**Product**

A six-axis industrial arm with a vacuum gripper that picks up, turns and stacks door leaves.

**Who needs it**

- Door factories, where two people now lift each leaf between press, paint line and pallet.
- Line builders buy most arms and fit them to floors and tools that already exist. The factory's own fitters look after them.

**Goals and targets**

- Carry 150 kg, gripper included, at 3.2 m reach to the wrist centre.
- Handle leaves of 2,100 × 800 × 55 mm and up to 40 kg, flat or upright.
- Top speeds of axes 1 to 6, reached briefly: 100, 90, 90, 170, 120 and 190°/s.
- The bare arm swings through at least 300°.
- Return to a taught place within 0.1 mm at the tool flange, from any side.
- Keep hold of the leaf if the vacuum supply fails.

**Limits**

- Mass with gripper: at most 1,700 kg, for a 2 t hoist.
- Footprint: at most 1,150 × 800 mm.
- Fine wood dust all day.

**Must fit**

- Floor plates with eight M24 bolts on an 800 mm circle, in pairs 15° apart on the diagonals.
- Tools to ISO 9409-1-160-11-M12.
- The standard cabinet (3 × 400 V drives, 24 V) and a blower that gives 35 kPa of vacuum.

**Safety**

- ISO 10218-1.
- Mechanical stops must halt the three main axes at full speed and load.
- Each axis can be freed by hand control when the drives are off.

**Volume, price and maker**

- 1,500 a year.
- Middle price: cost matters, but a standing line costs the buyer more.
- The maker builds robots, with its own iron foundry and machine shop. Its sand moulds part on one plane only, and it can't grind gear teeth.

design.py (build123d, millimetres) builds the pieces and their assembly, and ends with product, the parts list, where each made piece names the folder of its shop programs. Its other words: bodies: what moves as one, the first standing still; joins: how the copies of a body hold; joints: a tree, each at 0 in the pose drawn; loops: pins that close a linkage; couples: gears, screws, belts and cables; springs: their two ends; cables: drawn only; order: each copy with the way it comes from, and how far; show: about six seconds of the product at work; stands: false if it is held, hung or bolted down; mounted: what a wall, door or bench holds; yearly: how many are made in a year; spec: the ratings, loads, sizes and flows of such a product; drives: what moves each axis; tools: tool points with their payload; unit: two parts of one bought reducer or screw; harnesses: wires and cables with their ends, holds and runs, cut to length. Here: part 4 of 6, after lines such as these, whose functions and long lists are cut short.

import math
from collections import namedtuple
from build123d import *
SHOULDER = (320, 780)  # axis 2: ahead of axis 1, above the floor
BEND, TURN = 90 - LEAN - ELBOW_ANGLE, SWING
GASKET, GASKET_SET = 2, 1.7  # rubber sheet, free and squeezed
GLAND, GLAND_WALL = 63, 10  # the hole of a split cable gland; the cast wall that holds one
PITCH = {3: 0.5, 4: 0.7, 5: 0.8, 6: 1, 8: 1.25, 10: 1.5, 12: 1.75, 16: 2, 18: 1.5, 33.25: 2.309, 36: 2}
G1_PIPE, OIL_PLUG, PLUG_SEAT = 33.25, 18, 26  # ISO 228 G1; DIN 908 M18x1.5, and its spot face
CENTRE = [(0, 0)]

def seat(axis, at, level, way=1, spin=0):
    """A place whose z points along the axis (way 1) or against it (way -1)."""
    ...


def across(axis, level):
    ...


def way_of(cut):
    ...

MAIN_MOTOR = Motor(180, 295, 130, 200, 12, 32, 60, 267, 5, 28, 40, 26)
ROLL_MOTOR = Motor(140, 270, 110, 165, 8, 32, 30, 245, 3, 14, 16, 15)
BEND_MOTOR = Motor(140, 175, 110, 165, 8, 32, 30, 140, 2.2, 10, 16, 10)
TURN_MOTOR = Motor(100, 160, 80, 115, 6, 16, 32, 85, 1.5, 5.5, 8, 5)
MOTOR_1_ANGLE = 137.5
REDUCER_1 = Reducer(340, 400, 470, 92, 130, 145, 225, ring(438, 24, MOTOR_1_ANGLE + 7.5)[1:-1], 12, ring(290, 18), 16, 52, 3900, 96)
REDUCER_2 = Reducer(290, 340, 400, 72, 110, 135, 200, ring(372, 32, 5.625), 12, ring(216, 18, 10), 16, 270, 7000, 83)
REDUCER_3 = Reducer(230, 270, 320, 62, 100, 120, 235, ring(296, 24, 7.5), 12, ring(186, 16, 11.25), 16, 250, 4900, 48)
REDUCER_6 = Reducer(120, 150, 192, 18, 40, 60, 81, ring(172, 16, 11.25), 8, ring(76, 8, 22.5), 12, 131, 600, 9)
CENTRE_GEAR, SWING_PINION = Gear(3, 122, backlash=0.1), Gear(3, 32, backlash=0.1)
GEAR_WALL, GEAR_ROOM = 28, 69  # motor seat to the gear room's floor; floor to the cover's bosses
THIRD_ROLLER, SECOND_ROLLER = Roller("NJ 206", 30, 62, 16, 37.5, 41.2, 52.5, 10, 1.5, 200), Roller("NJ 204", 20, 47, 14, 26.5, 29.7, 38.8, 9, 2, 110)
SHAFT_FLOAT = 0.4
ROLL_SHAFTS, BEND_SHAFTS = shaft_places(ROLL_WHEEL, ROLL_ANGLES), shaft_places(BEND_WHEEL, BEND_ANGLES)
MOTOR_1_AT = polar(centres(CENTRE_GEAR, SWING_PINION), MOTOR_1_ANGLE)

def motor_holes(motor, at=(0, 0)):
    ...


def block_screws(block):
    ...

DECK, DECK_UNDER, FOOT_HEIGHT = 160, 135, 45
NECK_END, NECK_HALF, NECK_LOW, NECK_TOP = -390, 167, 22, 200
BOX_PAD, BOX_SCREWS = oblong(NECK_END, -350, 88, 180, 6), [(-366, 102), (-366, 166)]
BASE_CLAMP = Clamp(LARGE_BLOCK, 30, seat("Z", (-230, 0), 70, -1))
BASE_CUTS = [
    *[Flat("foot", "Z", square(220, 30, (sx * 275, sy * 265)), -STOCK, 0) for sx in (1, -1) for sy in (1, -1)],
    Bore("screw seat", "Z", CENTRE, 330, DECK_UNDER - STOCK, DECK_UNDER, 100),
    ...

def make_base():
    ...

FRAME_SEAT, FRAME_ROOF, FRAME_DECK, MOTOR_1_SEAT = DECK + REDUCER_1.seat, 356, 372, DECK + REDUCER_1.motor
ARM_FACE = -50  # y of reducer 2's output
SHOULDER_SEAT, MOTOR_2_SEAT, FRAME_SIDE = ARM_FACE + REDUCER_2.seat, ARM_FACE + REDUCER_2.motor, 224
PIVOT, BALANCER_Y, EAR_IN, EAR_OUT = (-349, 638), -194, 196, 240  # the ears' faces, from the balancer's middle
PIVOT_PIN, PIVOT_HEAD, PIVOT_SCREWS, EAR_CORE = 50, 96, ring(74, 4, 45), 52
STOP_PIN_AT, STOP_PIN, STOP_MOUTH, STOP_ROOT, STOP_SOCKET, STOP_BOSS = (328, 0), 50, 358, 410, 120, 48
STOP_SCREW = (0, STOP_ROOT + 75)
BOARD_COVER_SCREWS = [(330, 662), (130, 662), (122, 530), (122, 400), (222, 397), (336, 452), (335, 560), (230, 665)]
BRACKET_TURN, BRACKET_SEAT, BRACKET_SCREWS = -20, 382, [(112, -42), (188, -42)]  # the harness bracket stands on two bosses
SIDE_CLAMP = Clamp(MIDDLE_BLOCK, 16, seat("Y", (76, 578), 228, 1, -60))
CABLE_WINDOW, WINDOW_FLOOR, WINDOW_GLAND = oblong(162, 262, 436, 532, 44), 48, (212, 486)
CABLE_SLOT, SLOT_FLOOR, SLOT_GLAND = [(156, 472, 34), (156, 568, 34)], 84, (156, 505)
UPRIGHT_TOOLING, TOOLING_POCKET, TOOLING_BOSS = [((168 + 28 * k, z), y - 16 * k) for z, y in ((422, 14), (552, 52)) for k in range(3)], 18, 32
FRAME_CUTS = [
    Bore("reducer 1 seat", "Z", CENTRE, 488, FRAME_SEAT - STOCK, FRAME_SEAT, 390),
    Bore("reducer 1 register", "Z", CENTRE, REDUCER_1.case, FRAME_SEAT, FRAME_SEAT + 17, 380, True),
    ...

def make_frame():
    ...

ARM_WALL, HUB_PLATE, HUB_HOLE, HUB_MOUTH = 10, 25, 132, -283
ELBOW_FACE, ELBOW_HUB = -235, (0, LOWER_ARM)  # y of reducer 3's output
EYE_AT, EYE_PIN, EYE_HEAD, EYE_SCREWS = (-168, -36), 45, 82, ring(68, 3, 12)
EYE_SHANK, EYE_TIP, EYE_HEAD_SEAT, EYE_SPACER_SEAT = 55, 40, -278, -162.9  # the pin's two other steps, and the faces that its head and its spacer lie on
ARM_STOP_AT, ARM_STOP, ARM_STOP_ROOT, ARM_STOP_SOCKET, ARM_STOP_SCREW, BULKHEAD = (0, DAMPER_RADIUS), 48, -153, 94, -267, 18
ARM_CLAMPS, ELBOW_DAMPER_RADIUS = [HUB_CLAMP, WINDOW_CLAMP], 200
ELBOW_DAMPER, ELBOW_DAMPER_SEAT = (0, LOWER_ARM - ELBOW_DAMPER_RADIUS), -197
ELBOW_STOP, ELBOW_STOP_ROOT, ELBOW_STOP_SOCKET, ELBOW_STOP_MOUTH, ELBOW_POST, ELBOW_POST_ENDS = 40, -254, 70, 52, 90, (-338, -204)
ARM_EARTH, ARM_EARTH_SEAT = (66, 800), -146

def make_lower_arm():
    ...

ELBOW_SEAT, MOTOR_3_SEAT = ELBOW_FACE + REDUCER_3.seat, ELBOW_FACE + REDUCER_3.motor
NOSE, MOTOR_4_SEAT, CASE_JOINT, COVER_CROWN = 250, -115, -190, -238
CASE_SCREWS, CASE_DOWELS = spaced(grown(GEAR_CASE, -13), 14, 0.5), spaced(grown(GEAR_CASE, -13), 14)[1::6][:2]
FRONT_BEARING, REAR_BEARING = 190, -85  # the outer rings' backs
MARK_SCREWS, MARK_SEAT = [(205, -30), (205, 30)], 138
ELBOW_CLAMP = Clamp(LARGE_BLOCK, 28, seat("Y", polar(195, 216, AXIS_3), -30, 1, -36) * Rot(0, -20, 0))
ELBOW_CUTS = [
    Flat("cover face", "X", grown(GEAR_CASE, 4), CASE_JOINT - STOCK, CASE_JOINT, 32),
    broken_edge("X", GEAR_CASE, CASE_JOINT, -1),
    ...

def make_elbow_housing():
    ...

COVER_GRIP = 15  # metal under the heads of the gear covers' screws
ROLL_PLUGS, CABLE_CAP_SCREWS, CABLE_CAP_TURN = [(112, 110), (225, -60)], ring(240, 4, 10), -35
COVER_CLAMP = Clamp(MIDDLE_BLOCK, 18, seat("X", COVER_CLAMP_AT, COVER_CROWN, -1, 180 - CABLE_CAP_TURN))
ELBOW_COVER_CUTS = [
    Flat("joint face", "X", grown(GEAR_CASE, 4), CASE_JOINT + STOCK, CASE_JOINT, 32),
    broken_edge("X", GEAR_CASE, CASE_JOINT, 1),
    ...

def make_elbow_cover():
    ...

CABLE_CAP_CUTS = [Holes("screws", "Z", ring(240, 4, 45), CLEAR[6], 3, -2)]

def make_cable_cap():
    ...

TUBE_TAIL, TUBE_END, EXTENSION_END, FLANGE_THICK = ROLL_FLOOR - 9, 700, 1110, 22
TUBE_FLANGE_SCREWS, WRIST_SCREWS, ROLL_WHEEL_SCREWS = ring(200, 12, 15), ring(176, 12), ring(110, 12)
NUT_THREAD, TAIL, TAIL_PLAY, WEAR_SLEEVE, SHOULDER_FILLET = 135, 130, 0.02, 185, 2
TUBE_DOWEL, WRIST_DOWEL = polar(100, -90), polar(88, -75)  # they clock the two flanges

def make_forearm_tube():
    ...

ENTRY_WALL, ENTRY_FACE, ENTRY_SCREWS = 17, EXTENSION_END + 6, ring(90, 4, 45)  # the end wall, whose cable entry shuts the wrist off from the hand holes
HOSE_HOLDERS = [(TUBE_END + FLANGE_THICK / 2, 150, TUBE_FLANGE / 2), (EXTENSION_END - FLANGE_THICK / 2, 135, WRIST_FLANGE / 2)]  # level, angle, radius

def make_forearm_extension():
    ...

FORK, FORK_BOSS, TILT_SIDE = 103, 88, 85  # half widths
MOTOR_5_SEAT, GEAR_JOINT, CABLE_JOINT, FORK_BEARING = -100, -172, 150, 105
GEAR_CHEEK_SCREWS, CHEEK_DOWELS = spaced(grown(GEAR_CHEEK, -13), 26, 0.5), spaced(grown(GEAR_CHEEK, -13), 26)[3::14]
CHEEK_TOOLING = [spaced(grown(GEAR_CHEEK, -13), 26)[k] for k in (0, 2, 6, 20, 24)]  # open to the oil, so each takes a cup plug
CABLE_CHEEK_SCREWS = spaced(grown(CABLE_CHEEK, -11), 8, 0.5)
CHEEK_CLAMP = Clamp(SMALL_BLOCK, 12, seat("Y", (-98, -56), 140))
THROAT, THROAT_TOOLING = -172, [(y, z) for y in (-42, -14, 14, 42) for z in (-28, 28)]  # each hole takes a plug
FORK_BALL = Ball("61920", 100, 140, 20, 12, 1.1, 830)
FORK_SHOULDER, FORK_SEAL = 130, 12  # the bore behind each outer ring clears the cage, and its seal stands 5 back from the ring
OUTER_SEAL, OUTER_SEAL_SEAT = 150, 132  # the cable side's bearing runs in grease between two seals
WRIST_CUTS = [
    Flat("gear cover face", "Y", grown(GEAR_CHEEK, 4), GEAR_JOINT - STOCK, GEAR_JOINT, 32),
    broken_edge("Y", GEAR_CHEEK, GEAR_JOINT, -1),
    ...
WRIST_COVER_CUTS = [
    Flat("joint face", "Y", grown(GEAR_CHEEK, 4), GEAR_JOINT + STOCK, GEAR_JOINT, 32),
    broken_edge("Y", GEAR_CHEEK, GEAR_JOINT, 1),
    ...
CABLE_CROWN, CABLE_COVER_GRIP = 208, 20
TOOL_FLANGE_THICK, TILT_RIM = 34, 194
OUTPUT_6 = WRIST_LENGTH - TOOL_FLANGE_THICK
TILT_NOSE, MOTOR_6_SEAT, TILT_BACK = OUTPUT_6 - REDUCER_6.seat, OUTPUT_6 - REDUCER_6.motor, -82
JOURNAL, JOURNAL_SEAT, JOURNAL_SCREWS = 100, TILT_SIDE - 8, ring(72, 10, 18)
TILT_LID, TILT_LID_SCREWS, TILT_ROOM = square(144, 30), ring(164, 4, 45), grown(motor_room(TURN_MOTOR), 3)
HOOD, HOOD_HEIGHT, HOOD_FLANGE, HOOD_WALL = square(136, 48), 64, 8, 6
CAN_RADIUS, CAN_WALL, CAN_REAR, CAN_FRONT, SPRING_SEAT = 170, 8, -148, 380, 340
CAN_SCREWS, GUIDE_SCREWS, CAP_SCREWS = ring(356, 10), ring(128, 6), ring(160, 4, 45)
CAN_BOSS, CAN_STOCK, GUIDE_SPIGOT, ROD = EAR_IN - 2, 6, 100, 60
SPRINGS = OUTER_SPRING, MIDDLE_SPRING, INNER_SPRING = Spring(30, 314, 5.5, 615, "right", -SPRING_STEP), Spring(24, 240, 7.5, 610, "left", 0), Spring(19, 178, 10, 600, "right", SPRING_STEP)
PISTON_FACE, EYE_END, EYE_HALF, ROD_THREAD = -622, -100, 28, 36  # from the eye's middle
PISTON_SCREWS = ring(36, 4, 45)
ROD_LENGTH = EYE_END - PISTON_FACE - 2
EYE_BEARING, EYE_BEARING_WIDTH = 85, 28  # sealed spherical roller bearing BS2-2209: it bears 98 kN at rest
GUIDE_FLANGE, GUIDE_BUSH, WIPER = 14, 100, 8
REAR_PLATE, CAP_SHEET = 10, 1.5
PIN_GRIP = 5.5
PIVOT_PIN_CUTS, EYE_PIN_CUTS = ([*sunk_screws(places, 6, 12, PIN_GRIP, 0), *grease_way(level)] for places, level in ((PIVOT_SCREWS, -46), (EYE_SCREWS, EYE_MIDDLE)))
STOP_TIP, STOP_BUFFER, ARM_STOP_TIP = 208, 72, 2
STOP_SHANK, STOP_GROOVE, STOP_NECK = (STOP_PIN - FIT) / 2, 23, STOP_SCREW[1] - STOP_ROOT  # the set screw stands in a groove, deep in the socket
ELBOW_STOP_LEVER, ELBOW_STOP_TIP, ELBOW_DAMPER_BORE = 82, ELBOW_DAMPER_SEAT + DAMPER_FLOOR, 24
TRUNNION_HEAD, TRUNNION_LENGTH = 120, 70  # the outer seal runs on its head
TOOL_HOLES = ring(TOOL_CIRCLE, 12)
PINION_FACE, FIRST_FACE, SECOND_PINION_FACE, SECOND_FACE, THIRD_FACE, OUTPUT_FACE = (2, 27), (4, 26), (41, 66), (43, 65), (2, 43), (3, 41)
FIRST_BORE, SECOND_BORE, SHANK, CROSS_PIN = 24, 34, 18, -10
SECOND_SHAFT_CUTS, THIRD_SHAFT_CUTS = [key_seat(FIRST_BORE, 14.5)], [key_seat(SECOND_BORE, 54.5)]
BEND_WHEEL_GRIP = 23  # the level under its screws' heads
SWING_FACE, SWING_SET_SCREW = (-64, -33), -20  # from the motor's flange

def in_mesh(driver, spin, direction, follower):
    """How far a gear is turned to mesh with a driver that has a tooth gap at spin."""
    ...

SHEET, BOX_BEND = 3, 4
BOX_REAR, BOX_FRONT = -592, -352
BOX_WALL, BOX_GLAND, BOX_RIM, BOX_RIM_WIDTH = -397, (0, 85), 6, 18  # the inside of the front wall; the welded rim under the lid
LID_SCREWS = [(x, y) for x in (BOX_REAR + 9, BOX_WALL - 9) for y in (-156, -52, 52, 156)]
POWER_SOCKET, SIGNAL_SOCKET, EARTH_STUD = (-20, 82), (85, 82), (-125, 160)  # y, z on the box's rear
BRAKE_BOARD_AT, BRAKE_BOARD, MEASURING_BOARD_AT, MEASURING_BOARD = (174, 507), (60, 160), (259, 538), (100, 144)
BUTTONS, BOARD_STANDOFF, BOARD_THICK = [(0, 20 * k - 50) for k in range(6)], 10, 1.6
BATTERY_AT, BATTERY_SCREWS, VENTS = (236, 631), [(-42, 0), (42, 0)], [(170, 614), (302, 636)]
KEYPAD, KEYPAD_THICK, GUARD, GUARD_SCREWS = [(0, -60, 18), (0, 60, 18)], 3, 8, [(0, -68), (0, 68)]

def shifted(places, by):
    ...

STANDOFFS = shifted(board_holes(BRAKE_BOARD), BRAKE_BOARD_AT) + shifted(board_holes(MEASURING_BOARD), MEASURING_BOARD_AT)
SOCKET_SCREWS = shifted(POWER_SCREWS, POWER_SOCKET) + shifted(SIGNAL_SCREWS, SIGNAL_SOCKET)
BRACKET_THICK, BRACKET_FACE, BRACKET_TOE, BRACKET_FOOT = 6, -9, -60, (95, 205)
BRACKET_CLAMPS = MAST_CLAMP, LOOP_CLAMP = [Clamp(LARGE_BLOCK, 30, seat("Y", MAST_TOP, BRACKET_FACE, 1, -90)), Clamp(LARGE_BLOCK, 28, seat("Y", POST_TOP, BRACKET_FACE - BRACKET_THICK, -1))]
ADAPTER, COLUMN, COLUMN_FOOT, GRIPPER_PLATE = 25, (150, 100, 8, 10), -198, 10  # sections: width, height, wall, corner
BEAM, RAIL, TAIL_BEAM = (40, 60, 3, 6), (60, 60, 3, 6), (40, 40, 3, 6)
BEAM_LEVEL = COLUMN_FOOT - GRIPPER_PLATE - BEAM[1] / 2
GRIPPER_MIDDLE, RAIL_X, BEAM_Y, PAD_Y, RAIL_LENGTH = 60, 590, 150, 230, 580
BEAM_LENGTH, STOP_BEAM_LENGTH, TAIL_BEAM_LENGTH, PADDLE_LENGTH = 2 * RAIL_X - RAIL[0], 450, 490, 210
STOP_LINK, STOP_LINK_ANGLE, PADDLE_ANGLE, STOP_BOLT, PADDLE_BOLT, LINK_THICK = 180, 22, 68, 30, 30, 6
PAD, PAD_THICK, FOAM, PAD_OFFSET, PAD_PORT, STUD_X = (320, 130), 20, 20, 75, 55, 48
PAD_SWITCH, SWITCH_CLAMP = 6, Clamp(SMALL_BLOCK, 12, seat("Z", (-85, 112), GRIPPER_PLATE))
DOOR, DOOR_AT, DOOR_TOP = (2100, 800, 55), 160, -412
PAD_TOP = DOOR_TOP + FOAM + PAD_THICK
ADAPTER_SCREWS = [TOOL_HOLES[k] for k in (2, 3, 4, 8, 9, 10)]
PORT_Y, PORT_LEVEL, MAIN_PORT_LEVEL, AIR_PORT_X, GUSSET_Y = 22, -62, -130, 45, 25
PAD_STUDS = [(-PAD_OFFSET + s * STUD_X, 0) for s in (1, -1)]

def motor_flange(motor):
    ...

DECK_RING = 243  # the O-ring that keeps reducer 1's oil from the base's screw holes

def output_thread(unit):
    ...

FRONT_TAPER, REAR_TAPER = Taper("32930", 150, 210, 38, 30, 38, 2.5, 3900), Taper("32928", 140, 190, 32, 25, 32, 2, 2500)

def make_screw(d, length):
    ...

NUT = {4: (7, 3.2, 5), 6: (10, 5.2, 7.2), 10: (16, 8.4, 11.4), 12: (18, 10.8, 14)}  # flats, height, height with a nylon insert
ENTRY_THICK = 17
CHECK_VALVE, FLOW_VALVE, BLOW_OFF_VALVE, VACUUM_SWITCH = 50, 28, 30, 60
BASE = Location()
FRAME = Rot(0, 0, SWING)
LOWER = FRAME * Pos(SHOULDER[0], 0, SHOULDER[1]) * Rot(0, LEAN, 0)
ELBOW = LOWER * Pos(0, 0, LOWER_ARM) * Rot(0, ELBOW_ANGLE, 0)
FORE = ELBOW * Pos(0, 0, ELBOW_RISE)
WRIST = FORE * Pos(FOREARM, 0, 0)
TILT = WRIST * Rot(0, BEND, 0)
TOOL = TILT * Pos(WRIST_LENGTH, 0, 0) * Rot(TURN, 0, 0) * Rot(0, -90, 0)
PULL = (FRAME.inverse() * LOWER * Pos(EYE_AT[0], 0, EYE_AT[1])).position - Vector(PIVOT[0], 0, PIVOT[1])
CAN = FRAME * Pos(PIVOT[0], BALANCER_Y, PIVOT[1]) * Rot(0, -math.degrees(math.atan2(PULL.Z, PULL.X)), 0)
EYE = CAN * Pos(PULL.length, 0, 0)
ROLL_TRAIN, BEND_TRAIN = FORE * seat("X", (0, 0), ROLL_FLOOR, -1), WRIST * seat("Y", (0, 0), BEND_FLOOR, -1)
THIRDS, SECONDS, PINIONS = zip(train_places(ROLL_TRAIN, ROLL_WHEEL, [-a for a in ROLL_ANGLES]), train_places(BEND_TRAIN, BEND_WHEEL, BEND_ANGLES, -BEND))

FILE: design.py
CASE_PINS, CHEEK_PINS = [FORE * seat("X", at, CASE_JOINT + 12, -1) for at in CASE_DOWELS], [WRIST * seat("Y", at, GEAR_JOINT + 12, -1) for at in CHEEK_DOWELS]
BEND_WHEEL_AT = BEND_TRAIN * Rot(0, 0, -BEND)
CABLE_CAP = FORE * seat("X", (0, 0), COVER_CROWN, -1, -CABLE_CAP_TURN)
FLIP = Rot(180, 0, 0)
REDUCER_AT = {1: FRAME * Pos(0, 0, DECK), 2: FRAME * seat("Y", SHOULDER, ARM_FACE), 3: ELBOW * seat("Y", (0, 0), ELBOW_FACE), 6: TILT * seat("X", (0, 0), OUTPUT_6, -1)}
MOTOR_AT = {1: FRAME * seat("Z", MOTOR_1_AT, MOTOR_1_SEAT), 2: FRAME * seat("Y", SHOULDER, MOTOR_2_SEAT, 1, 180), 3: ELBOW * seat("Y", (0, 0), MOTOR_3_SEAT, 1, 90),
            4: FORE * seat("X", ROLL_SHAFTS[2], MOTOR_4_SEAT, 1, -90), 5: WRIST * seat("Y", BEND_SHAFTS[2], MOTOR_5_SEAT, 1, 180), 6: TILT * seat("X", (0, 0), MOTOR_6_SEAT, -1)}
ROTOR_AT = {**MOTOR_AT, 1: MOTOR_AT[1] * Rot(0, 0, in_mesh(CENTRE_GEAR, 0, MOTOR_1_ANGLE, SWING_PINION)), 4: PINIONS[0] * Pos(0, 0, -GEAR_WALL) * FLIP, 5: PINIONS[1] * Pos(0, 0, -GEAR_WALL) * FLIP}
PISTON, GUIDE = EYE * seat("X", (0, 0), PISTON_FACE), CAN * seat("X", (0, 0), CAN_FRONT)
SPRING_LENGTH = round(SPRING_SEAT - PULL.length - PISTON_FACE, 2)
PIVOTS = [FRAME * seat("Y", PIVOT, BALANCER_Y + s * (EAR_OUT - 12), s) for s in (-1, 1)]
EYE_PIN_AT = LOWER * seat("Y", EYE_AT, EYE_HEAD_SEAT, -1)
BRACKET, FOOT_PLATE = FRAME * Rot(0, 0, BRACKET_TURN), TOOL * Pos(0, 0, COLUMN_FOOT - GRIPPER_PLATE)
CABLE_COVER, TILT_LID_AT = WRIST * Pos(0, GASKET_SET, 0), TILT * seat("X", (0, 0), TILT_BACK - GASKET_SET, -1)
PANEL = FRAME * across("Y", FRAME_SIDE + GASKET_SET + SHEET)  # the board cover's outside, z inward
BRAKE_BOARD_PLACE = PANEL * Pos(*BRAKE_BOARD_AT, SHEET + BOARD_STANDOFF + BOARD_THICK) * Rot(0, 180, 0)
HOLDERS = [FORE * Rot(angle - 90, 0, 0) * Pos(level, 0, r) for level, angle, r in HOSE_HOLDERS]
RAILS = [TOOL * Pos(GRIPPER_MIDDLE + s * RAIL_X, 0, BEAM_LEVEL) * Rot(0, 0, 90 - 90 * s) for s in (-1, 1)]  # x outward
HANGERS = [rail * Pos(0, y, RAIL[1] / 2) for rail in RAILS for y in (PAD_Y, -PAD_Y)]
PADS = [rail * Pos(PAD_OFFSET, y, PAD_TOP - PAD_THICK - BEAM_LEVEL) for rail in RAILS for y in (PAD_Y, -PAD_Y)]
COLUMN_PORTS = [TOOL * Rot(0, 0, turn) * seat("X", (y, PORT_LEVEL), COLUMN[0] / 2, 1, 30) for turn in (180, 0) for y in (PORT_Y, -PORT_Y)]
PAD_VALVES, MAIN_VALVE = [pad * Pos(PAD_PORT, 0, PAD_THICK) for pad in PADS], TOOL * seat("Y", (0, MAIN_PORT_LEVEL), COLUMN[1] / 2)
PAD_PORTS, MAIN_PORT = [valve * Pos(0, 0, FLOW_VALVE) for valve in PAD_VALVES], MAIN_VALVE * Pos(0, 0, CHECK_VALVE)
AIR_VALVE, SWITCH_PORTS = MAIN_VALVE * Pos(AIR_PORT_X, 0, 0), [pad * Pos(PAD_SWITCH, 0, PAD_THICK) for pad in PADS]
AIR_PORT = AIR_VALVE * Pos(0, 0, BLOW_OFF_VALVE)
TIE_MOUNTS = [TOOL * seat("Z", (GRIPPER_MIDDLE + s * RAIL_X, y), BEAM_LEVEL - RAIL[1] / 2, -1) for s in (-1, 1) for y in (-100, 80)]
LINK = RAILS[0] * Pos(RAIL[0] / 2 + STOP_BEAM_LENGTH - STOP_BOLT, 0, 0) * Rot(0, -STOP_LINK_ANGLE, 0)
LINK_BOLTS, LINK_OUTSIDE = [(0, 0), (STOP_LINK, 0)], RAIL[0] / 2 + LINK_THICK
PADDLE = LINK * Pos(STOP_LINK, 0, 0) * Rot(0, STOP_LINK_ANGLE + PADDLE_ANGLE - 180, 0) * Pos(-PADDLE_BOLT, 0, 0)
CRUSH_SLEEVE = RAIL[0] - 2 * RAIL[2]
HOSE_PORTS, CUFF, CUFF_CLAMP = COLUMN_PORTS + PAD_PORTS, Pos(0, 0, 10), Pos(0, 0, 22)
EARTH, EARTH_LUG = BASE * seat("X", EARTH_STUD, BOX_REAR), 1
ARM_EARTH_AT = LOWER * seat("Y", ARM_EARTH, ARM_EARTH_SEAT)
BOX_GLAND_AT, WINDOW_GLAND_AT, SLOT_GLAND_AT = seat("X", BOX_GLAND, BOX_WALL, -1), FRAME * seat("Y", WINDOW_GLAND, WINDOW_FLOOR + GLAND_WALL), FRAME * seat("X", SLOT_GLAND, SLOT_FLOOR + GLAND_WALL)
FLANGE_PINS = [FORE * seat("X", TUBE_DOWEL, TUBE_END - 12), FORE * seat("X", WRIST_DOWEL, EXTENSION_END + 12, -1)]
# Body, link and clamp of each copy
CLAMPS = {"Trunk clamp": [("base", BASE, BASE_CLAMP), ("frame", BRACKET, MAST_CLAMP)],
          "Arm clamp": [("frame", BRACKET, LOOP_CLAMP), *(("lower_arm", LOWER, clamp) for clamp in ARM_CLAMPS), ("elbow", FORE, ELBOW_CLAMP)],
          "Side clamp": [("frame", FRAME, SIDE_CLAMP)],
          "Cover clamp": [("elbow", FORE, COVER_CLAMP)],
          "Lead clamp": [("forearm", WRIST, CHEEK_CLAMP), ("flange", FOOT_PLATE, SWITCH_CLAMP)]}

# ---------------------------------------------------------------- Parts list: what each piece is, and its places on each body
Item = namedtuple("Item", "entry places screw", defaults=[None])
IRON, ALLOY, STEEL, SHEET_STEEL, GEAR_STEEL, SHAFT_STEEL = "ductile iron", "aluminium A356", "mild steel S235", "steel DC01", "case-hardening steel 16MnCr5", "alloy steel 42CrMo4"
ROD_STEEL, TUBE_STEEL, EPDM = "hardened shaft steel", "steel C45", "rubber EPDM"
WHITE, RED, GREY, BRIGHT = "#deded8 paint", "#d8260f paint", "#b4b4b6 paint", "ground steel"


def made(folder, material, finish, **places):
    return Item({"folder": folder, "material": material, "finish": finish}, places)


def bought(name, material=None, finish=None, grams=None, threads=None, **places):
    entry = {"bought": name, "material": material, "finish": finish, "grams": grams, "threads": threads}
    return Item({key: value for key, value in entry.items() if value}, places)


def screws(d, length, **places):
    return Item({"bought": f"ISO4762 M{d}x{length}", "finish": "blackened steel"}, places, (d, length))


def spots(frame, axis, places, level, way=1):
    return [frame * seat(axis, at, level, way) for at in places]


def facing(target, place):
    """The place, turned so that its x points at the target."""
    to = (place.inverse() * target).position
    return place * Rot(0, 0, math.degrees(math.atan2(to.Y, to.X)))


def thread(male, d, start, end, at=(0, 0), pitch=None):
    return {"male": male, "d": d, "pitch": pitch or PITCH[d], "from": [*at, start], "to": [*at, end]}


def valve_threads(length):
    return [thread(True, G1_PIPE, 0, -10), thread(False, G1_PIPE, length, length - 14)]


def motor_unit(title, motor, stators, rotors):
    name = f"AC servo motor {motor.side} square, 400 V {motor.kw} kW, {motor.torque} N m, with resolver and 24 V holding brake {motor.brake} N m"
    grams = 1000 * motor.kg
    return {f"{title} stator": bought(name, "steel", WHITE, 0.71 * grams, **stators), f"{title} rotor": bought(name, "steel", BRIGHT, 0.22 * grams, **rotors),
            f"{title} brake": bought(name, "steel", "blackened steel", **stators), f"{title} resolver": bought(name, "steel", "copper", **stators)}


def reducer_unit(axis, unit, case, carrier, gear):
    name = f"{'hollow ' * (axis == 1)}cycloidal reducer {unit.flange}, {unit.ratio} to 1, {unit.torque} N m, with main bearings and output seal"
    grams, holes = 1000 * unit.kg, [thread(False, unit.out_screw, 0, output_thread(unit), at) for at in unit.out_holes]
    share = 0.1 if axis == 1 else 0.02
    return {f"Reducer {axis} case": bought(name, "steel", WHITE, 0.38 * grams, **{case: [REDUCER_AT[axis]]}),
            f"Reducer {axis} carrier": bought(name, "steel", BRIGHT, (0.62 - share) * grams, holes, **carrier),
            f"Reducer {axis} input gear": bought(name, "steel", BRIGHT, share * grams, **gear),
            f"Reducer {axis} O-ring": bought(f"ORING {unit.case + 4}x3", **{case: [REDUCER_AT[axis] * Pos(0, 0, unit.seat - 1.2)]})}


def taper_unit(title, bearing, cups, cones):
    """cups: the places on each housing's body; cones: the shaft's body for each of these."""
    name = f"single-row tapered roller bearing ISO 355, {bearing.bore} x {bearing.outside} x {bearing.width}, series {bearing.name[:3]}"
    return {f"{title} outer ring": bought(name, "bearing steel 100Cr6", BRIGHT, 0.35 * bearing.grams, **cups),
            f"{title} inner ring": bought(name, "bearing steel 100Cr6", BRIGHT, 0.65 * bearing.grams, **dict(zip(cones, cups.values())))}


def ball_unit(title, bearing, housing, shaft, places):
    """Its two tight fits take up its C4 clearance."""
    name = f"deep-groove ball bearing {bearing.name} C4, {bearing.bore} x {bearing.outside} x {bearing.width}"
    return {f"{title} outer ring": bought(name, "bearing steel 100Cr6", BRIGHT, 0.42 * bearing.grams, **{housing: places}),
            f"{title} inner ring": bought(name, "bearing steel 100Cr6", BRIGHT, 0.58 * bearing.grams, **{shaft: places})}


def seal(d, outside, width, **places):
    return bought(f"rotary shaft seal {d} x {outside} x {width}, type A, nbr", "rubber", "black rubber", round(0.0038 * d * (outside - d) * width), **places)


def clamp_unit(name):
    seats, heads = {}, {}
    for body, link, clamp in CLAMPS[name]:
        seats.setdefault(body, []).append(link * clamp.seat)
        heads.setdefault(body, []).extend(spots(link * clamp.seat, "Z", block_screws(clamp.block), clamp.block.grip))
    return {name: bought(f"split block clamp DIN 3015-1, group {clamp.block.group}, bore {clamp.bore}", "PP", "black plastic", **seats), f"{name} screw": screws(6, clamp.block.screw, **heads)}


def both_ends(shaft, depth):
    """A train shaft's two bearings, from their outer faces, which lie so deep in floor and cover."""
    return [shaft * Pos(0, 0, -depth), shaft * Pos(0, 0, GEAR_ROOM + depth) * FLIP]


def roller_unit(title, bearing, shafts, bodies):
    """The bearings of that shaft in the roll and the bend train."""
    name = f"single-row cylindrical roller bearing {bearing.name} C3, {bearing.bore} x {bearing.outside} x {bearing.width}"
    depth = bearing.width - bearing.proud
    outer = {body: both_ends(shaft, depth + SHAFT_FLOAT / 2) for body, shaft in zip(("elbow", "forearm"), shafts)}
    inner = {body: both_ends(shaft, depth) for body, shaft in zip(bodies, shafts)}
    return {f"{title} outer ring": bought(name, "bearing steel 100Cr6", BRIGHT, 0.72 * bearing.grams, **outer),
            f"{title} inner ring": bought(name, "bearing steel 100Cr6", BRIGHT, 0.28 * bearing.grams, **inner)}


def motor_screws(*axes, motor):
    return [place for axis in axes for place in spots(MOTOR_AT[axis], "Z", motor_holes(motor), motor_flange(motor))]


def motor_rings(*axes):
    return [MOTOR_AT[axis] * Pos(0, 0, 1.2) for axis in axes]


def case_screws(axis, unit):
    return spots(REDUCER_AT[axis], "Z", unit.case_holes, unit.under, -1)


def in_holes(frame, cuts, name):
    """Places at the mouths of the holes of that name."""
    return [place for cut in cuts if cut.name == name for place in spots(frame, cut.axis, cut.places, cut.start, way_of(cut))]


def keyed(shaft, cut):
    return [shaft * seat("X", (0, cut.outline[0][1] + 5), cut.end, 1, 90)]


EYE_BEARING_NAME = "sealed spherical roller bearing 45 x 85 x 28, greased through its inner ring"
DAMPERS = dict(frame=in_holes(FRAME, FRAME_CUTS, "damper pins"))
PARTS = {
    "Base": made("base", IRON, WHITE, base=[BASE]),
    "Frame": made("frame", IRON, WHITE, frame=[FRAME]),
    "Lower arm": made("lower_arm", IRON, WHITE, lower_arm=[LOWER]),
    "Elbow housing": made("elbow_housing", IRON, WHITE, elbow=[FORE]),
    "Elbow cover": made("elbow_cover", ALLOY, WHITE, elbow=[FORE]),
    "Cable cap": made("cable_cap", "PC-ABS", "#deded8 plastic", elbow=[CABLE_CAP]),
    "Forearm tube": made("forearm_tube", IRON, WHITE, forearm=[FORE]),
    "Forearm extension": made("forearm_extension", IRON, WHITE, forearm=[FORE]),
    "Wrist housing": made("wrist_housing", ALLOY, WHITE, forearm=[WRIST]),
    "Wrist gear cover": made("wrist_gear_cover", ALLOY, WHITE, forearm=[WRIST]),
    "Wrist cable cover": made("wrist_cable_cover", ALLOY, WHITE, forearm=[CABLE_COVER]),
    "Cable cover gasket": made("cable_cover_gasket", EPDM, "black rubber", forearm=[CABLE_COVER * across("Y", CABLE_JOINT)]),
    "Tilt housing": made("tilt_housing", IRON, WHITE, tilt=[TILT]),
    "Tilt lid": made("tilt_lid", ALLOY, WHITE, tilt=[TILT_LID_AT]),
    "Tilt lid gasket": made("tilt_lid_gasket", EPDM, "black rubber", tilt=[TILT_LID_AT * FLIP]),
    "Wrist trunnion": made("wrist_trunnion", SHAFT_STEEL, BRIGHT, tilt=spots(TILT, "Y", CENTRE, JOURNAL_SEAT)),
    "Tool flange": made("tool_flange", SHAFT_STEEL, "nickel", flange=[TOOL * FLIP]),
    "Cable tube": made("cable_tube", TUBE_STEEL, "blackened steel", base=[Pos(0, 0, DECK_UNDER)]),
    "Cable sleeve": made("cable_sleeve", TUBE_STEEL, "blackened steel", forearm=[ROLL_TRAIN]),
    "Stop pin": made("stop_pin", SHAFT_STEEL, "zinc steel", frame=spots(FRAME, "Z", [STOP_PIN_AT], STOP_ROOT)),
    "Arm stop pin": made("arm_stop_pin", SHAFT_STEEL, "zinc steel", lower_arm=spots(LOWER, "Y", [ARM_STOP_AT], ARM_STOP_ROOT, -1)),
    "Harness bracket": made("harness_bracket", STEEL, "black paint", frame=[BRACKET]),
    "Damper pin": made("damper_pin", SHAFT_STEEL, "blackened steel", **DAMPERS),
    "Connector box": made("connector_box", SHEET_STEEL, GREY, base=[BASE]),
    "Connector box floor": made("connector_box_floor", SHEET_STEEL, GREY, base=[BASE]),
    "Connector box rim": made("connector_box_rim", STEEL, GREY, base=[Pos(0, 0, NECK_TOP - BOX_RIM)]),
    "Connector box gasket": made("connector_box_gasket", EPDM, "black rubber", base=[Pos(0, 0, NECK_TOP)]),
    "Connector box lid": made("connector_box_lid", SHEET_STEEL, GREY, base=[Pos(0, 0, NECK_TOP + GASKET_SET)]),
    "Board cover": made("board_cover", SHEET_STEEL, WHITE, frame=[PANEL]),
    "Board cover gasket": made("board_cover_gasket", EPDM, "black rubber", frame=[PANEL * Pos(0, 0, SHEET)]),
    "Button guard": made("button_guard", "acetal (POM)", "black plastic", frame=spots(PANEL, "Z", [BRAKE_BOARD_AT], -KEYPAD_THICK, -1)),
    "Calibration mark": made("calibration_mark", SHEET_STEEL, WHITE, elbow=[FORE * Pos(0, 0, MARK_SEAT)]),
    "Brake release board": made("brake_release_board", "FR4", "green", frame=[BRAKE_BOARD_PLACE]),
    "Measurement board": made("measurement_board", "FR4", "green", frame=spots(PANEL, "Z", [MEASURING_BOARD_AT], SHEET + BOARD_STANDOFF)),
    # Balancer
    "Balancer housing": made("balancer_housing", IRON, WHITE, balancer=[CAN]),
    "Balancer rear plate": made("balancer_rear_plate", STEEL, WHITE, balancer=spots(CAN, "X", CENTRE, CAN_REAR, -1)),
    "Balancer cap": made("balancer_cap", SHEET_STEEL, WHITE, balancer=spots(CAN, "X", CENTRE, CAN_REAR - REAR_PLATE - 16)),
    "Rod guide": made("rod_guide", IRON, WHITE, balancer=[GUIDE]),
    "Outer spring": made("outer_spring", "spring steel", "blackened steel", balancer=spots(PISTON, "Z", CENTRE, OUTER_SPRING.step)),
    "Middle spring": made("middle_spring", "spring steel", "blackened steel", balancer=spots(PISTON, "Z", CENTRE, MIDDLE_SPRING.step)),
    "Inner spring": made("inner_spring", "spring steel", "blackened steel", balancer=spots(PISTON, "Z", CENTRE, INNER_SPRING.step)),
    "Balancer piston": made("balancer_piston", IRON, "blackened steel", balancer_rod=[PISTON]),
    "Balancer rod": made("balancer_rod", ROD_STEEL, "chrome", balancer_rod=[PISTON * Pos(0, 0, 2)]),
    "Rod eye": made("rod_eye", SHAFT_STEEL, WHITE, balancer_rod=[EYE]),
    "Pivot pin": made("pivot_pin", SHAFT_STEEL, WHITE, frame=PIVOTS),
    "Eye pin": made("eye_pin", SHAFT_STEEL, WHITE, lower_arm=[EYE_PIN_AT]),
    "Eye spacer": made("eye_spacer", TUBE_STEEL, "zinc steel", lower_arm=spots(LOWER, "Y", [EYE_AT], EYE_SPACER_SEAT, -1)),
    "Pivot bush": bought("bronze bush 50 x 60 x 26, with grease grooves", "phosphor bronze", "bronze", balancer=[CAN * seat("Y", (0, 0), s * CAN_BOSS, -s) for s in (-1, 1)]),
    "Guide bush": bought("self-lubricating bronze bush 60 x 70 x 100, with graphite plugs", "phosphor bronze", "bronze", balancer=[GUIDE * Pos(0, 0, GUIDE_FLANGE - WIPER - GUIDE_BUSH)]),
    "Rod wiper": bought("rod wiper seal 60 x 80 x 8, nbr", "rubber", "black rubber", 35, balancer=[GUIDE * Pos(0, 0, GUIDE_FLANGE) * FLIP]),
    "Eye bearing outer ring": bought(EYE_BEARING_NAME, "bearing steel 100Cr6", BRIGHT, 330, balancer_rod=spots(EYE, "Y", CENTRE, -EYE_BEARING_WIDTH / 2)),
    "Eye bearing inner ring": bought(EYE_BEARING_NAME, "bearing steel 100Cr6", BRIGHT, 330, lower_arm=spots(EYE, "Y", CENTRE, -EYE_BEARING_WIDTH / 2)),
    "Eye circlip": bought("bore circlip DIN 472 85 x 3", "spring steel", "blackened steel", balancer_rod=spots(EYE, "Y", CENTRE, -EYE_BEARING_WIDTH / 2, -1)),
    "Grease nipple": bought("flush grease nipple DIN 3405, M12", STEEL, "zinc steel", None, [thread(True, 12, 0, -8)],
                            frame=[place for pin in PIVOTS for place in in_holes(pin, PIVOT_PIN_CUTS, "nipple thread")], lower_arm=in_holes(EYE_PIN_AT, EYE_PIN_CUTS, "nipple thread")),
    # Motors and reducers
    **motor_unit("Main motor", MAIN_MOTOR, dict(frame=[MOTOR_AT[1], MOTOR_AT[2]], elbow=[MOTOR_AT[3]]), {f"rotor_{k}": [ROTOR_AT[k]] for k in (1, 2, 3)}),
    **motor_unit("Roll motor", ROLL_MOTOR, dict(elbow=[MOTOR_AT[4]]), dict(rotor_4=[ROTOR_AT[4]])),
    **motor_unit("Bend motor", BEND_MOTOR, dict(forearm=[MOTOR_AT[5]]), dict(rotor_5=[ROTOR_AT[5]])),
    **motor_unit("Turn motor", TURN_MOTOR, dict(tilt=[MOTOR_AT[6]]), dict(rotor_6=[ROTOR_AT[6]])),
    **reducer_unit(1, REDUCER_1, "frame", dict(base=[Pos(0, 0, DECK)]), dict(centre_gear=[REDUCER_AT[1]])),
    **reducer_unit(2, REDUCER_2, "frame", dict(lower_arm=spots(LOWER, "Y", CENTRE, ARM_FACE)), dict(rotor_2=[REDUCER_AT[2] * Rot(0, 0, 180)])),
    **reducer_unit(3, REDUCER_3, "elbow", dict(lower_arm=spots(LOWER, "Y", [ELBOW_HUB], ELBOW_FACE)), dict(rotor_3=[REDUCER_AT[3] * Rot(0, 0, 90)])),
    **reducer_unit(6, REDUCER_6, "tilt", dict(flange=[TOOL * Pos(0, 0, TOOL_FLANGE_THICK)]), dict(rotor_6=[REDUCER_AT[6]])),
    "Deck O-ring": bought(f"ORING {DECK_RING - 3}x3", base=[Pos(0, 0, DECK + 1.2)]),
    "Main motor O-ring": bought("ORING 137x3", frame=motor_rings(1, 2), elbow=motor_rings(3)),
    "Wrist motor O-ring": bought("ORING 117x3", elbow=motor_rings(4), forearm=motor_rings(5)),
    "Turn motor O-ring": bought("ORING 87x3", tilt=motor_rings(6)),
    # Gears
    "Swing pinion": made("swing_pinion", GEAR_STEEL, BRIGHT, rotor_1=[ROTOR_AT[1]]),
    "Motor pinion": made("motor_pinion", GEAR_STEEL, BRIGHT, rotor_4=[PINIONS[0]], rotor_5=[PINIONS[1]]),
    "First wheel": made("first_wheel", GEAR_STEEL, BRIGHT, roll_second=[SECONDS[0]], bend_second=[SECONDS[1]]),
    "Second pinion shaft": made("second_pinion_shaft", GEAR_STEEL, BRIGHT, roll_second=[SECONDS[0]], bend_second=[SECONDS[1]]),
    "Second wheel": made("second_wheel", GEAR_STEEL, BRIGHT, roll_third=[THIRDS[0]], bend_third=[THIRDS[1]]),
    "Third pinion shaft": made("third_pinion_shaft", GEAR_STEEL, BRIGHT, roll_third=[THIRDS[0]], bend_third=[THIRDS[1]]),
    "Roll wheel": made("roll_wheel", GEAR_STEEL, BRIGHT, forearm=[ROLL_TRAIN]),
    "Bend wheel": made("bend_wheel", GEAR_STEEL, BRIGHT, tilt=[BEND_WHEEL_AT]),
    "Key": bought("parallel key DIN 6885 A 8 x 7 x 18", "steel C45", BRIGHT, roll_second=keyed(SECONDS[0], SECOND_SHAFT_CUTS[0]), bend_second=keyed(SECONDS[1], SECOND_SHAFT_CUTS[0]),
                  roll_third=keyed(THIRDS[0], THIRD_SHAFT_CUTS[0]), bend_third=keyed(THIRDS[1], THIRD_SHAFT_CUTS[0])),
    "Cross pin": bought("ISO2338 5x30", rotor_4=spots(PINIONS[0], "X", [(0, CROSS_PIN)], -15), rotor_5=spots(PINIONS[1], "X", [(0, CROSS_PIN)], -15)),

    "Pinion set screw": bought("ISO4026 M8x10", rotor_1=spots(ROTOR_AT[1], "X", [(0, SWING_SET_SCREW)], 29)),
    # Bearings and seals
    **taper_unit("Front roll bearing", FRONT_TAPER, dict(elbow=spots(FORE, "X", CENTRE, FRONT_BEARING)), ["forearm"]),
    **taper_unit("Rear roll bearing", REAR_TAPER, dict(elbow=spots(FORE, "X", CENTRE, REAR_BEARING, -1)), ["forearm"]),
    **ball_unit("Fork bearing", FORK_BALL, "forearm", "tilt", [WRIST * seat("Y", (0, 0), s * FORK_BEARING, s) for s in (-1, 1)]),
    **roller_unit("Third shaft bearing", THIRD_ROLLER, THIRDS, ("roll_third", "bend_third")),
    **roller_unit("Second shaft bearing", SECOND_ROLLER, SECONDS, ("roll_second", "bend_second")),
    "Fork shim": bought("shim ring DIN 988 100 x 120 x 1", "steel C45", BRIGHT, tilt=spots(TILT, "Y", CENTRE, FORK_BEARING + FORK_BALL.width)),
    "Shaft shim": bought("support shim ring DIN 988 S 30 x 42 x 2.5", "steel C45", BRIGHT, roll_third=spots(THIRDS[0], "Z", CENTRE, SECOND_FACE[1]), bend_third=spots(THIRDS[1], "Z", CENTRE, SECOND_FACE[1])),
    "Locknut": bought("bearing locknut KM27, M135x2", "steel C45", "blackened steel", 1550, [thread(False, NUT_THREAD, 0, 22, pitch=2)], forearm=spots(FORE, "X", CENTRE, REAR_BEARING - REAR_TAPER.width, -1)),
    "Cable tube seal": seal(110, 130, 12, frame=spots(FRAME, "Z", CENTRE, FRAME_ROOF + 13, -1)),
    "Nose seal": seal(190, 220, 15, elbow=spots(FORE, "X", CENTRE, NOSE - 2, -1)),
    "Wear sleeve": bought("wear sleeve 185 x 190 x 20, hardened and plunge ground", "bearing steel 100Cr6", BRIGHT, forearm=spots(FORE, "X", CENTRE, NOSE + 3, -1)),
    "Sleeve seal": seal(90, 110, 12, elbow=spots(FORE, "X", CENTRE, COVER_CROWN + 3)),
    "Fork seal": seal(JOURNAL, FORK_SHOULDER, FORK_SEAL, forearm=[WRIST * seat("Y", (0, 0), s * FORK_BOSS, s) for s in (-1, 1)]),
    "Trunnion seal": seal(TRUNNION_HEAD, OUTER_SEAL, FORK_SEAL, forearm=spots(WRIST, "Y", CENTRE, OUTER_SEAL_SEAT + FORK_SEAL, -1)),
    # Axis 1 drains by the plug in the base, axis 2 by its lower plug, axes 3 to 5 by turning a plug downward; reducer 6 is greased for life.
    "Oil plug": bought("screw plug DIN908 M18x1.5, steel, hexagon socket 8, with captive nbr ring", STEEL, "zinc steel", 33, [thread(True, OIL_PLUG, -2.25, -12)], frame=in_holes(FRAME, FRAME_CUTS, "oil plug"),
                       elbow=in_holes(FORE, ELBOW_CUTS + ELBOW_COVER_CUTS, "oil plug"), forearm=in_holes(WRIST, WRIST_COVER_CUTS, "oil plug")),
    "Drain plug": bought("taper screw plug DIN906 M18x1.5, steel, hexagon socket 8", STEEL, "zinc steel", None, [thread(True, OIL_PLUG, 0, -10)], base=in_holes(BASE, BASE_CUTS, "drain plug")),
    "Cup plug": bought("cup plug DIN 443 16", STEEL, "zinc steel", forearm=spots(WRIST, "Y", CHEEK_TOOLING, GEAR_JOINT + 7, -1)),
    "Cover dowel": bought("ISO2338 8x20", elbow=CASE_PINS[:1], forearm=CHEEK_PINS[:1]),
    "Cover diamond pin": bought("diamond locating pin 8 x 20", "tool steel O1", BRIGHT, elbow=[facing(*CASE_PINS)], forearm=[facing(*CHEEK_PINS)]),
    "Flange diamond pin": bought("diamond locating pin 8 x 20", "tool steel O1", BRIGHT, forearm=[facing(FORE, pin) for pin in FLANGE_PINS]),
    # Stops
    "Stop pin buffer": bought(f"polyurethane buffer sleeve 30 x 48 x {STOP_BUFFER}", "TPU", "#c8c8c0 plastic", frame=spots(FRAME, "Z", [STOP_PIN_AT], STOP_TIP)),
    "Stop pin set screw": bought("ISO4026 M8x25", frame=spots(FRAME, "X", [STOP_SCREW], STOP_PIN_AT[0] + STOP_GROOVE + 25)),
    "Arm stop screw": screws(12, 30, lower_arm=spots(LOWER, "Y", [ARM_STOP_AT], ARM_STOP_SCREW, -1)),
    "Damper": bought("polyurethane buffer cap 40 x 64 x 33", "TPU", "black plastic", **DAMPERS),
    # Electrics
    "Power socket": bought("heavy-duty bulkhead connector, 32 poles and earth, 500 V 25 A", "aluminium A380", "grey paint", 260, base=spots(BASE, "X", [POWER_SOCKET], BOX_REAR - SHEET, -1)),
    "Signal socket": bought("M23 flange socket, 12 poles", "zinc", "nickel", 60, base=spots(BASE, "X", [SIGNAL_SOCKET], BOX_REAR - SHEET, -1)),
    "Battery": bought("lithium backup battery pack 3.6 V 17 Ah, primary, with protection", "ABS", "blue plastic", 120, frame=spots(PANEL, "Z", [BATTERY_AT], SHEET)),
    "Button strip": bought("silicone keypad strip, 6 keys", "silicone", "black rubber", frame=spots(PANEL, "Z", [BRAKE_BOARD_AT], 0, -1)),  # a keypad maker moulds it to order
    "Vent plug": bought("press-in membrane vent 16", "TPE", "black plastic", frame=spots(PANEL, "Z", VENTS, 0, -1)),
    "Board standoff": bought("hexagon standoff M3 x 10, male", "brass C360", "nickel", None, [thread(True, 3, 0, -3), thread(False, 3, 10, 2.2)], frame=spots(PANEL, "Z", STANDOFFS, SHEET)),
    **{name: item for kind in CLAMPS for name, item in clamp_unit(kind).items()},
    "Bracket screw": screws(8, 20, frame=spots(BRACKET, "Z", BRACKET_SCREWS, BRACKET_SEAT + BRACKET_THICK)),
    "Tie bar": bought("ISO2338 10x100", forearm=[place * FLIP for place in in_holes(WRIST, WRIST_CUTS, "tie bar")]),
    "Box gland": bought("split snap-in cable gland 63, insert for 28 cables, IP66", "TPE", "black plastic", base=[BOX_GLAND_AT]),
    "Window gland": bought("split snap-in cable gland 63, insert for 19 cables, IP66", "TPE", "black plastic", frame=[WINDOW_GLAND_AT]),
    "Slot gland": bought("split snap-in cable gland 63, insert for 12 cables, IP66", "TPE", "black plastic", frame=[SLOT_GLAND_AT]),
    "Cable entry": bought("split cable entry frame 84 x 84, inserts for 12 cables, IP66", "PA6", "black plastic", forearm=spots(FORE, "X", CENTRE, ENTRY_FACE)),
    "Cable entry screw": screws(6, 25, forearm=spots(FORE, "X", ENTRY_SCREWS, ENTRY_FACE + ENTRY_THICK)),
    "Zero mark cap": bought("push-in cap 6 x 24", "TPE", "black plastic", frame=in_holes(FRAME, FRAME_CUTS, "zero mark")[:1]),
    "Sealing plug": bought("tapered sealing plug 7.4 x 6.4 x 12", EPDM, "#deded8 plastic", frame=[FRAME * seat("Y", at, y) for at, y in UPRIGHT_TOOLING],
                           forearm=spots(WRIST, "X", THROAT_TOOLING, THROAT - 0.5, -1)),
    "Hose holder": bought("conduit holder 50, with M8 stud", "PA6", "#d0d0cc plastic", None, [thread(True, 8, 0, -13)], forearm=HOLDERS),
    # Cap screws are of class 12.9. Screws, set screws, the locknut and the rod's thread go in with medium thread lock, except on plastics and at the earth stud.
    "Reducer output screw": screws(16, 50, base=spots(BASE, "Z", REDUCER_1.out_holes, DECK_UNDER, -1),
                                   lower_arm=spots(LOWER, "Y", REDUCER_2.out_holes, ARM_FACE - HUB_PLATE, -1) + spots(LOWER, "Y", shifted(REDUCER_3.out_holes, ELBOW_HUB), ELBOW_FACE - HUB_PLATE, -1)),
    "Reducer case screw": screws(12, 60, frame=case_screws(1, REDUCER_1) + case_screws(2, REDUCER_2), elbow=case_screws(3, REDUCER_3)),
    "Reducer 6 screw": screws(8, 35, tilt=case_screws(6, REDUCER_6)),
    "Tool flange screw": screws(12, 30, flange=spots(TOOL * FLIP, "Z", REDUCER_6.out_holes, -20.5)),
    "Main motor screw": screws(12, 35, frame=motor_screws(1, 2, motor=MAIN_MOTOR), elbow=motor_screws(3, motor=MAIN_MOTOR)),
    "Wrist motor screw": screws(8, 25, elbow=motor_screws(4, motor=ROLL_MOTOR), forearm=motor_screws(5, motor=BEND_MOTOR)),
    "Turn motor screw": screws(6, 20, tilt=motor_screws(6, motor=TURN_MOTOR)),
    "Roll wheel screw": screws(10, 40, forearm=spots(ROLL_TRAIN, "Z", ROLL_WHEEL_SCREWS, 28)),
    "Bend wheel screw": screws(12, 90, tilt=spots(BEND_WHEEL_AT, "Z", JOURNAL_SCREWS, BEND_WHEEL_GRIP)),
    "Trunnion screw": screws(12, 60, tilt=spots(TILT, "Y", JOURNAL_SCREWS, JOURNAL_SEAT + 44)),
    "Forearm screw": screws(12, 45, forearm=spots(FORE, "X", TUBE_FLANGE_SCREWS, TUBE_END + FLANGE_THICK)),
    "Wrist screw": screws(12, 45, forearm=spots(FORE, "X", WRIST_SCREWS, EXTENSION_END - FLANGE_THICK, -1)),
    "Gear cover screw": screws(8, 30, elbow=spots(FORE, "X", CASE_SCREWS, CASE_JOINT - COVER_GRIP, -1), forearm=spots(WRIST, "Y", GEAR_CHEEK_SCREWS, GEAR_JOINT - COVER_GRIP, -1)),
    "Cable cover screw": screws(6, 35, forearm=spots(CABLE_COVER, "Y", CABLE_CHEEK_SCREWS, CABLE_JOINT + CABLE_COVER_GRIP)),
    "Lid screw": screws(6, 16, frame=spots(PANEL, "Z", BOARD_COVER_SCREWS, 0, -1), base=spots(BASE, "Z", LID_SCREWS, NECK_TOP + GASKET_SET + SHEET)),
    "Tilt lid screw": screws(6, 20, tilt=spots(TILT_LID_AT, "Z", TILT_LID_SCREWS, HOOD_FLANGE)),
    "Box screw": screws(8, 16, base=[*spots(BASE, "Y", BOX_SCREWS, NECK_HALF + SHEET), *spots(BASE, "Y", BOX_SCREWS, -NECK_HALF - SHEET, -1)]),
    "Mark screw, thread lock": screws(8, 16, elbow=spots(FORE, "Z", MARK_SCREWS, MARK_SEAT + SHEET)),
    "Socket screw": screws(4, 16, base=spots(BASE, "X", SOCKET_SCREWS, BOX_REAR - SHEET - 5, -1)),
    "Socket nut": bought("ISO10511 M4", base=spots(BASE, "X", SOCKET_SCREWS, BOX_REAR)),
    "Earth stud": screws(6, 20, base=spots(EARTH, "Z", CENTRE, -SHEET, -1)),
    "Earth nut": bought("ISO4032 M6", base=[EARTH, EARTH * Pos(0, 0, NUT[6][1] + EARTH_LUG)]),
    "Earth screw": screws(6, 12, lower_arm=[ARM_EARTH_AT * Pos(0, 0, EARTH_LUG)]),
    "Guard screw": screws(4, 16, frame=spots(PANEL, "Z", shifted(GUARD_SCREWS, BRAKE_BOARD_AT), -KEYPAD_THICK - GUARD, -1)),
    "Battery screw": screws(3, 8, frame=spots(PANEL, "Z", shifted(BATTERY_SCREWS, BATTERY_AT), SHEET + 5)),
    "Board screw": screws(3, 8, frame=spots(PANEL, "Z", STANDOFFS, SHEET + BOARD_STANDOFF + BOARD_THICK)),
    "Pin screw": screws(6, 20, frame=[place for pin in PIVOTS for place in spots(pin, "Z", PIVOT_SCREWS, PIN_GRIP)], lower_arm=spots(EYE_PIN_AT, "Z", EYE_SCREWS, PIN_GRIP)),
    "Guide screw": screws(8, 30, balancer=spots(GUIDE, "Z", GUIDE_SCREWS, GUIDE_FLANGE)),
    "Piston screw": screws(12, 45, balancer_rod=spots(PISTON, "Z", PISTON_SCREWS, -22, -1)),
    "Rear plate screw": screws(10, 30, balancer=spots(CAN, "X", CAN_SCREWS, CAN_REAR - REAR_PLATE, -1)),
    "Cap screw": screws(6, 10, balancer=spots(CAN, "X", CAP_SCREWS, CAN_REAR - REAR_PLATE - CAP_SHEET, -1)),
    "Cable cap washer": bought("ISO7089 M6", elbow=in_holes(CABLE_CAP, CABLE_CAP_CUTS, "screws")),
    "Cable cap screw": screws(6, 12, elbow=[place * Pos(0, 0, 1.6) for place in in_holes(CABLE_CAP, CABLE_CAP_CUTS, "screws")]),
    # Gripper
    "Gripper adapter": made("gripper_adapter", STEEL, RED, flange=[TOOL]),
    "Gripper column": made("gripper_column", STEEL, RED, flange=[TOOL]),
    "Gripper foot plate": made("gripper_foot_plate", STEEL, RED, flange=[TOOL * Pos(0, 0, COLUMN_FOOT - GRIPPER_PLATE)]),
    "Gusset": made("gusset", STEEL, RED, flange=[TOOL * Rot(0, 0, turn) * seat("Y", (COLUMN[0] / 2, COLUMN_FOOT), y + LINK_THICK / 2, -1) for turn in (0, 180) for y in (GUSSET_Y, -GUSSET_Y)]),
    "Long beam": made("long_beam", STEEL, RED, flange=[TOOL * Pos(GRIPPER_MIDDLE, y, BEAM_LEVEL) for y in (BEAM_Y, -BEAM_Y)]),
    "Cross rail": made("cross_rail", STEEL, RED, flange=[rail * Rot(0, 0, 90) for rail in RAILS]),
    "Stop beam": made("stop_beam", STEEL, RED, flange=[RAILS[0] * Pos(RAIL[0] / 2, 0, 0)]),
    "Tail beam": made("tail_beam", STEEL, RED, flange=[RAILS[1] * Pos(RAIL[0] / 2, 0, 0)]),
    "Hanger": made("hanger", STEEL, RED, flange=HANGERS),
    "Paddle link": made("paddle_link", STEEL, "zinc steel", flange=[LINK * across("Y", y) for y in (LINK_OUTSIDE, LINK_THICK - LINK_OUTSIDE)]),
    "Paddle": made("paddle", STEEL, RED, flange=[PADDLE]),
    "Suction plate": made("suction_plate", "aluminium 6061-T6", "black anodised aluminium", flange=PADS),
    "Suction foam": made("suction_foam", "foam", "black foam", flange=[pad * Pos(0, 0, -FOAM) for pad in PADS]),
    "Pad stud": bought("ROD M12x210", flange=[place for pad in PADS for place in spots(pad, "Z", PAD_STUDS, 212)]),  # class 8.8
    "Pad nut": bought("ISO4032 M12", flange=[*(place for pad in PADS for place in spots(pad, "Z", PAD_STUDS, PAD_THICK)),
                                             *(place for level, way in ((0, -1), (GRIPPER_PLATE, 1)) for hanger in HANGERS for place in spots(hanger, "Z", [(STUD_X, 0), (-STUD_X, 0)], level, way))]),
    "Paddle bolt": screws(10, 90, flange=spots(LINK, "Y", LINK_BOLTS, LINK_OUTSIDE)),
    "Crush sleeve": bought("spacer sleeve 11 x 20 x 54", STEEL, "zinc steel", flange=spots(LINK, "Y", LINK_BOLTS, -CRUSH_SLEEVE / 2)),
    "Paddle nut": bought("ISO7040 M10", flange=spots(LINK, "Y", LINK_BOLTS, -LINK_OUTSIDE, -1)),
    "Hose nipple": bought("hose nipple G1 x 32", "aluminium 6061-T6", "#8c1c14 paint", None, [thread(True, G1_PIPE, 0, -10)], flange=HOSE_PORTS),
    "Main hose nipple": bought("hose nipple G1 x 40", "aluminium 6061-T6", "#8c1c14 paint", None, [thread(True, G1_PIPE, 0, -10)], flange=[MAIN_PORT]),
    "Hose cuff": bought("end cuff of a vacuum hose, 32 x 38 x 35", "TPU", "#a8a49c plastic", flange=[port * CUFF for port in HOSE_PORTS]),
    "Main hose cuff": bought("end cuff of a vacuum hose, 40 x 50 x 35", "TPU", "#a8a49c plastic", flange=[MAIN_PORT * CUFF]),
    "Hose clip": bought("worm-drive hose clip DIN 3017, 25 to 40", "stainless steel 304", "stainless steel",
                        flange=[port * Rot(0, 0, 150) * CUFF_CLAMP for port in HOSE_PORTS]),
    "Main hose clip": bought("worm-drive hose clip DIN 3017, 40 to 60", "stainless steel 304", "stainless steel", flange=[MAIN_PORT * CUFF_CLAMP]),
    "Air fitting": bought("push-in fitting M12 for 12 mm tube", "brass C360", "nickel", None, [thread(True, 12, 0, -8)], flange=[AIR_PORT]),
    # The check valve keeps the vacuum if blower or hose fails, and the blow-off valve if the air tube does. A flow valve shuts off a pad that is uncovered.
    # Each pad has a switch on the door's side of its flow valve; only all four together free the lift.
    "Blow-off valve": bought("spring-loaded non-return valve M12, normally closed, opens at 1.5 bar", "brass C360", "nickel", None,
                             [thread(True, 12, 0, -8), thread(False, 12, BLOW_OFF_VALVE, BLOW_OFF_VALVE - 12)], flange=[AIR_VALVE]),
    "Check valve": bought("vacuum non-return valve G1", "aluminium 6061-T6", "#8c1c14 paint", None, valve_threads(CHECK_VALVE), flange=[MAIN_VALVE]),
    "Flow valve": bought("self-closing vacuum flow valve G1", "aluminium 6061-T6", "#8c1c14 paint", None, valve_threads(FLOW_VALVE), flange=PAD_VALVES),
    "Vacuum switch": bought("vacuum switch 24 V, set to 25 kPa, with M12 socket", "stainless steel 304", "stainless steel", 60, [thread(True, 12, 0, -8)], flange=SWITCH_PORTS),
    "Tie mount": bought("self-adhesive cable tie mount 28 x 28", "PA6", "black plastic", flange=TIE_MOUNTS),
    "Tool dowel": bought("diamond locating pin 12 x 24", "tool steel O1", BRIGHT, flange=[facing(TOOL, TOOL * seat("Z", TOOL_HOLES[0], 14, -1))]),
    "Gripper screw": screws(12, 45, flange=spots(TOOL, "Z", ADAPTER_SCREWS, -ADAPTER, -1)),
    "Door leaf": bought("door leaf 2100 x 800 x 55", "MDF", "white paint", 37000, flange=[TOOL * Pos(DOOR_AT, 0, DOOR_TOP)]),
    # End stop of axis 3
    "Elbow stop pin": made("elbow_stop_pin", SHAFT_STEEL, "zinc steel", lower_arm=spots(LOWER, "Y", [ELBOW_DAMPER], ELBOW_STOP_ROOT, -1)),
    "Elbow damper": bought(f"polyurethane buffer cap {ELBOW_DAMPER_BORE} x 64 x 33", "TPU", "black plastic", lower_arm=spots(LOWER, "Y", [ELBOW_DAMPER], ELBOW_DAMPER_SEAT)),
}
PARTS["Door leaf"].entry["prop"] = True
PARTS["Eye circlip"].entry["flexible"] = True  # pliers close it on its way in
PARTS["Balancer rod"].entry["threads"] = [thread(True, ROD_THREAD, ROD_LENGTH + 5, ROD_LENGTH + 38)]
PARTS["Rod eye"].entry["threads"] = [{"male": False, "d": ROD_THREAD, "pitch": PITCH[ROD_THREAD], "from": [EYE_END, 0, 0], "to": [EYE_END + 42, 0, 0]}]


def placed(name, shape=None):
    shape = shape or make_screw(*PARTS[name].screw)
    return [place * shape for places in PARTS[name].places.values() for place in places]


if __name__ == "__main__":
    assembly = Compound(children=[
        *placed("Base", make_base()),  # Base
        *placed("Frame", make_frame()),  # Frame
        *placed("Lower arm", make_lower_arm()),  # Lower arm
        *placed("Elbow housing", make_elbow_housing()),  # Elbow housing
        *placed("Elbow cover", make_elbow_cover()),  # Elbow cover
        *placed("Cable cap", make_cable_cap()),  # Cable cap
        *placed("Forearm tube", make_forearm_tube()),  # Forearm tube
        *placed("Forearm extension", make_forearm_extension()),  # Forearm extension
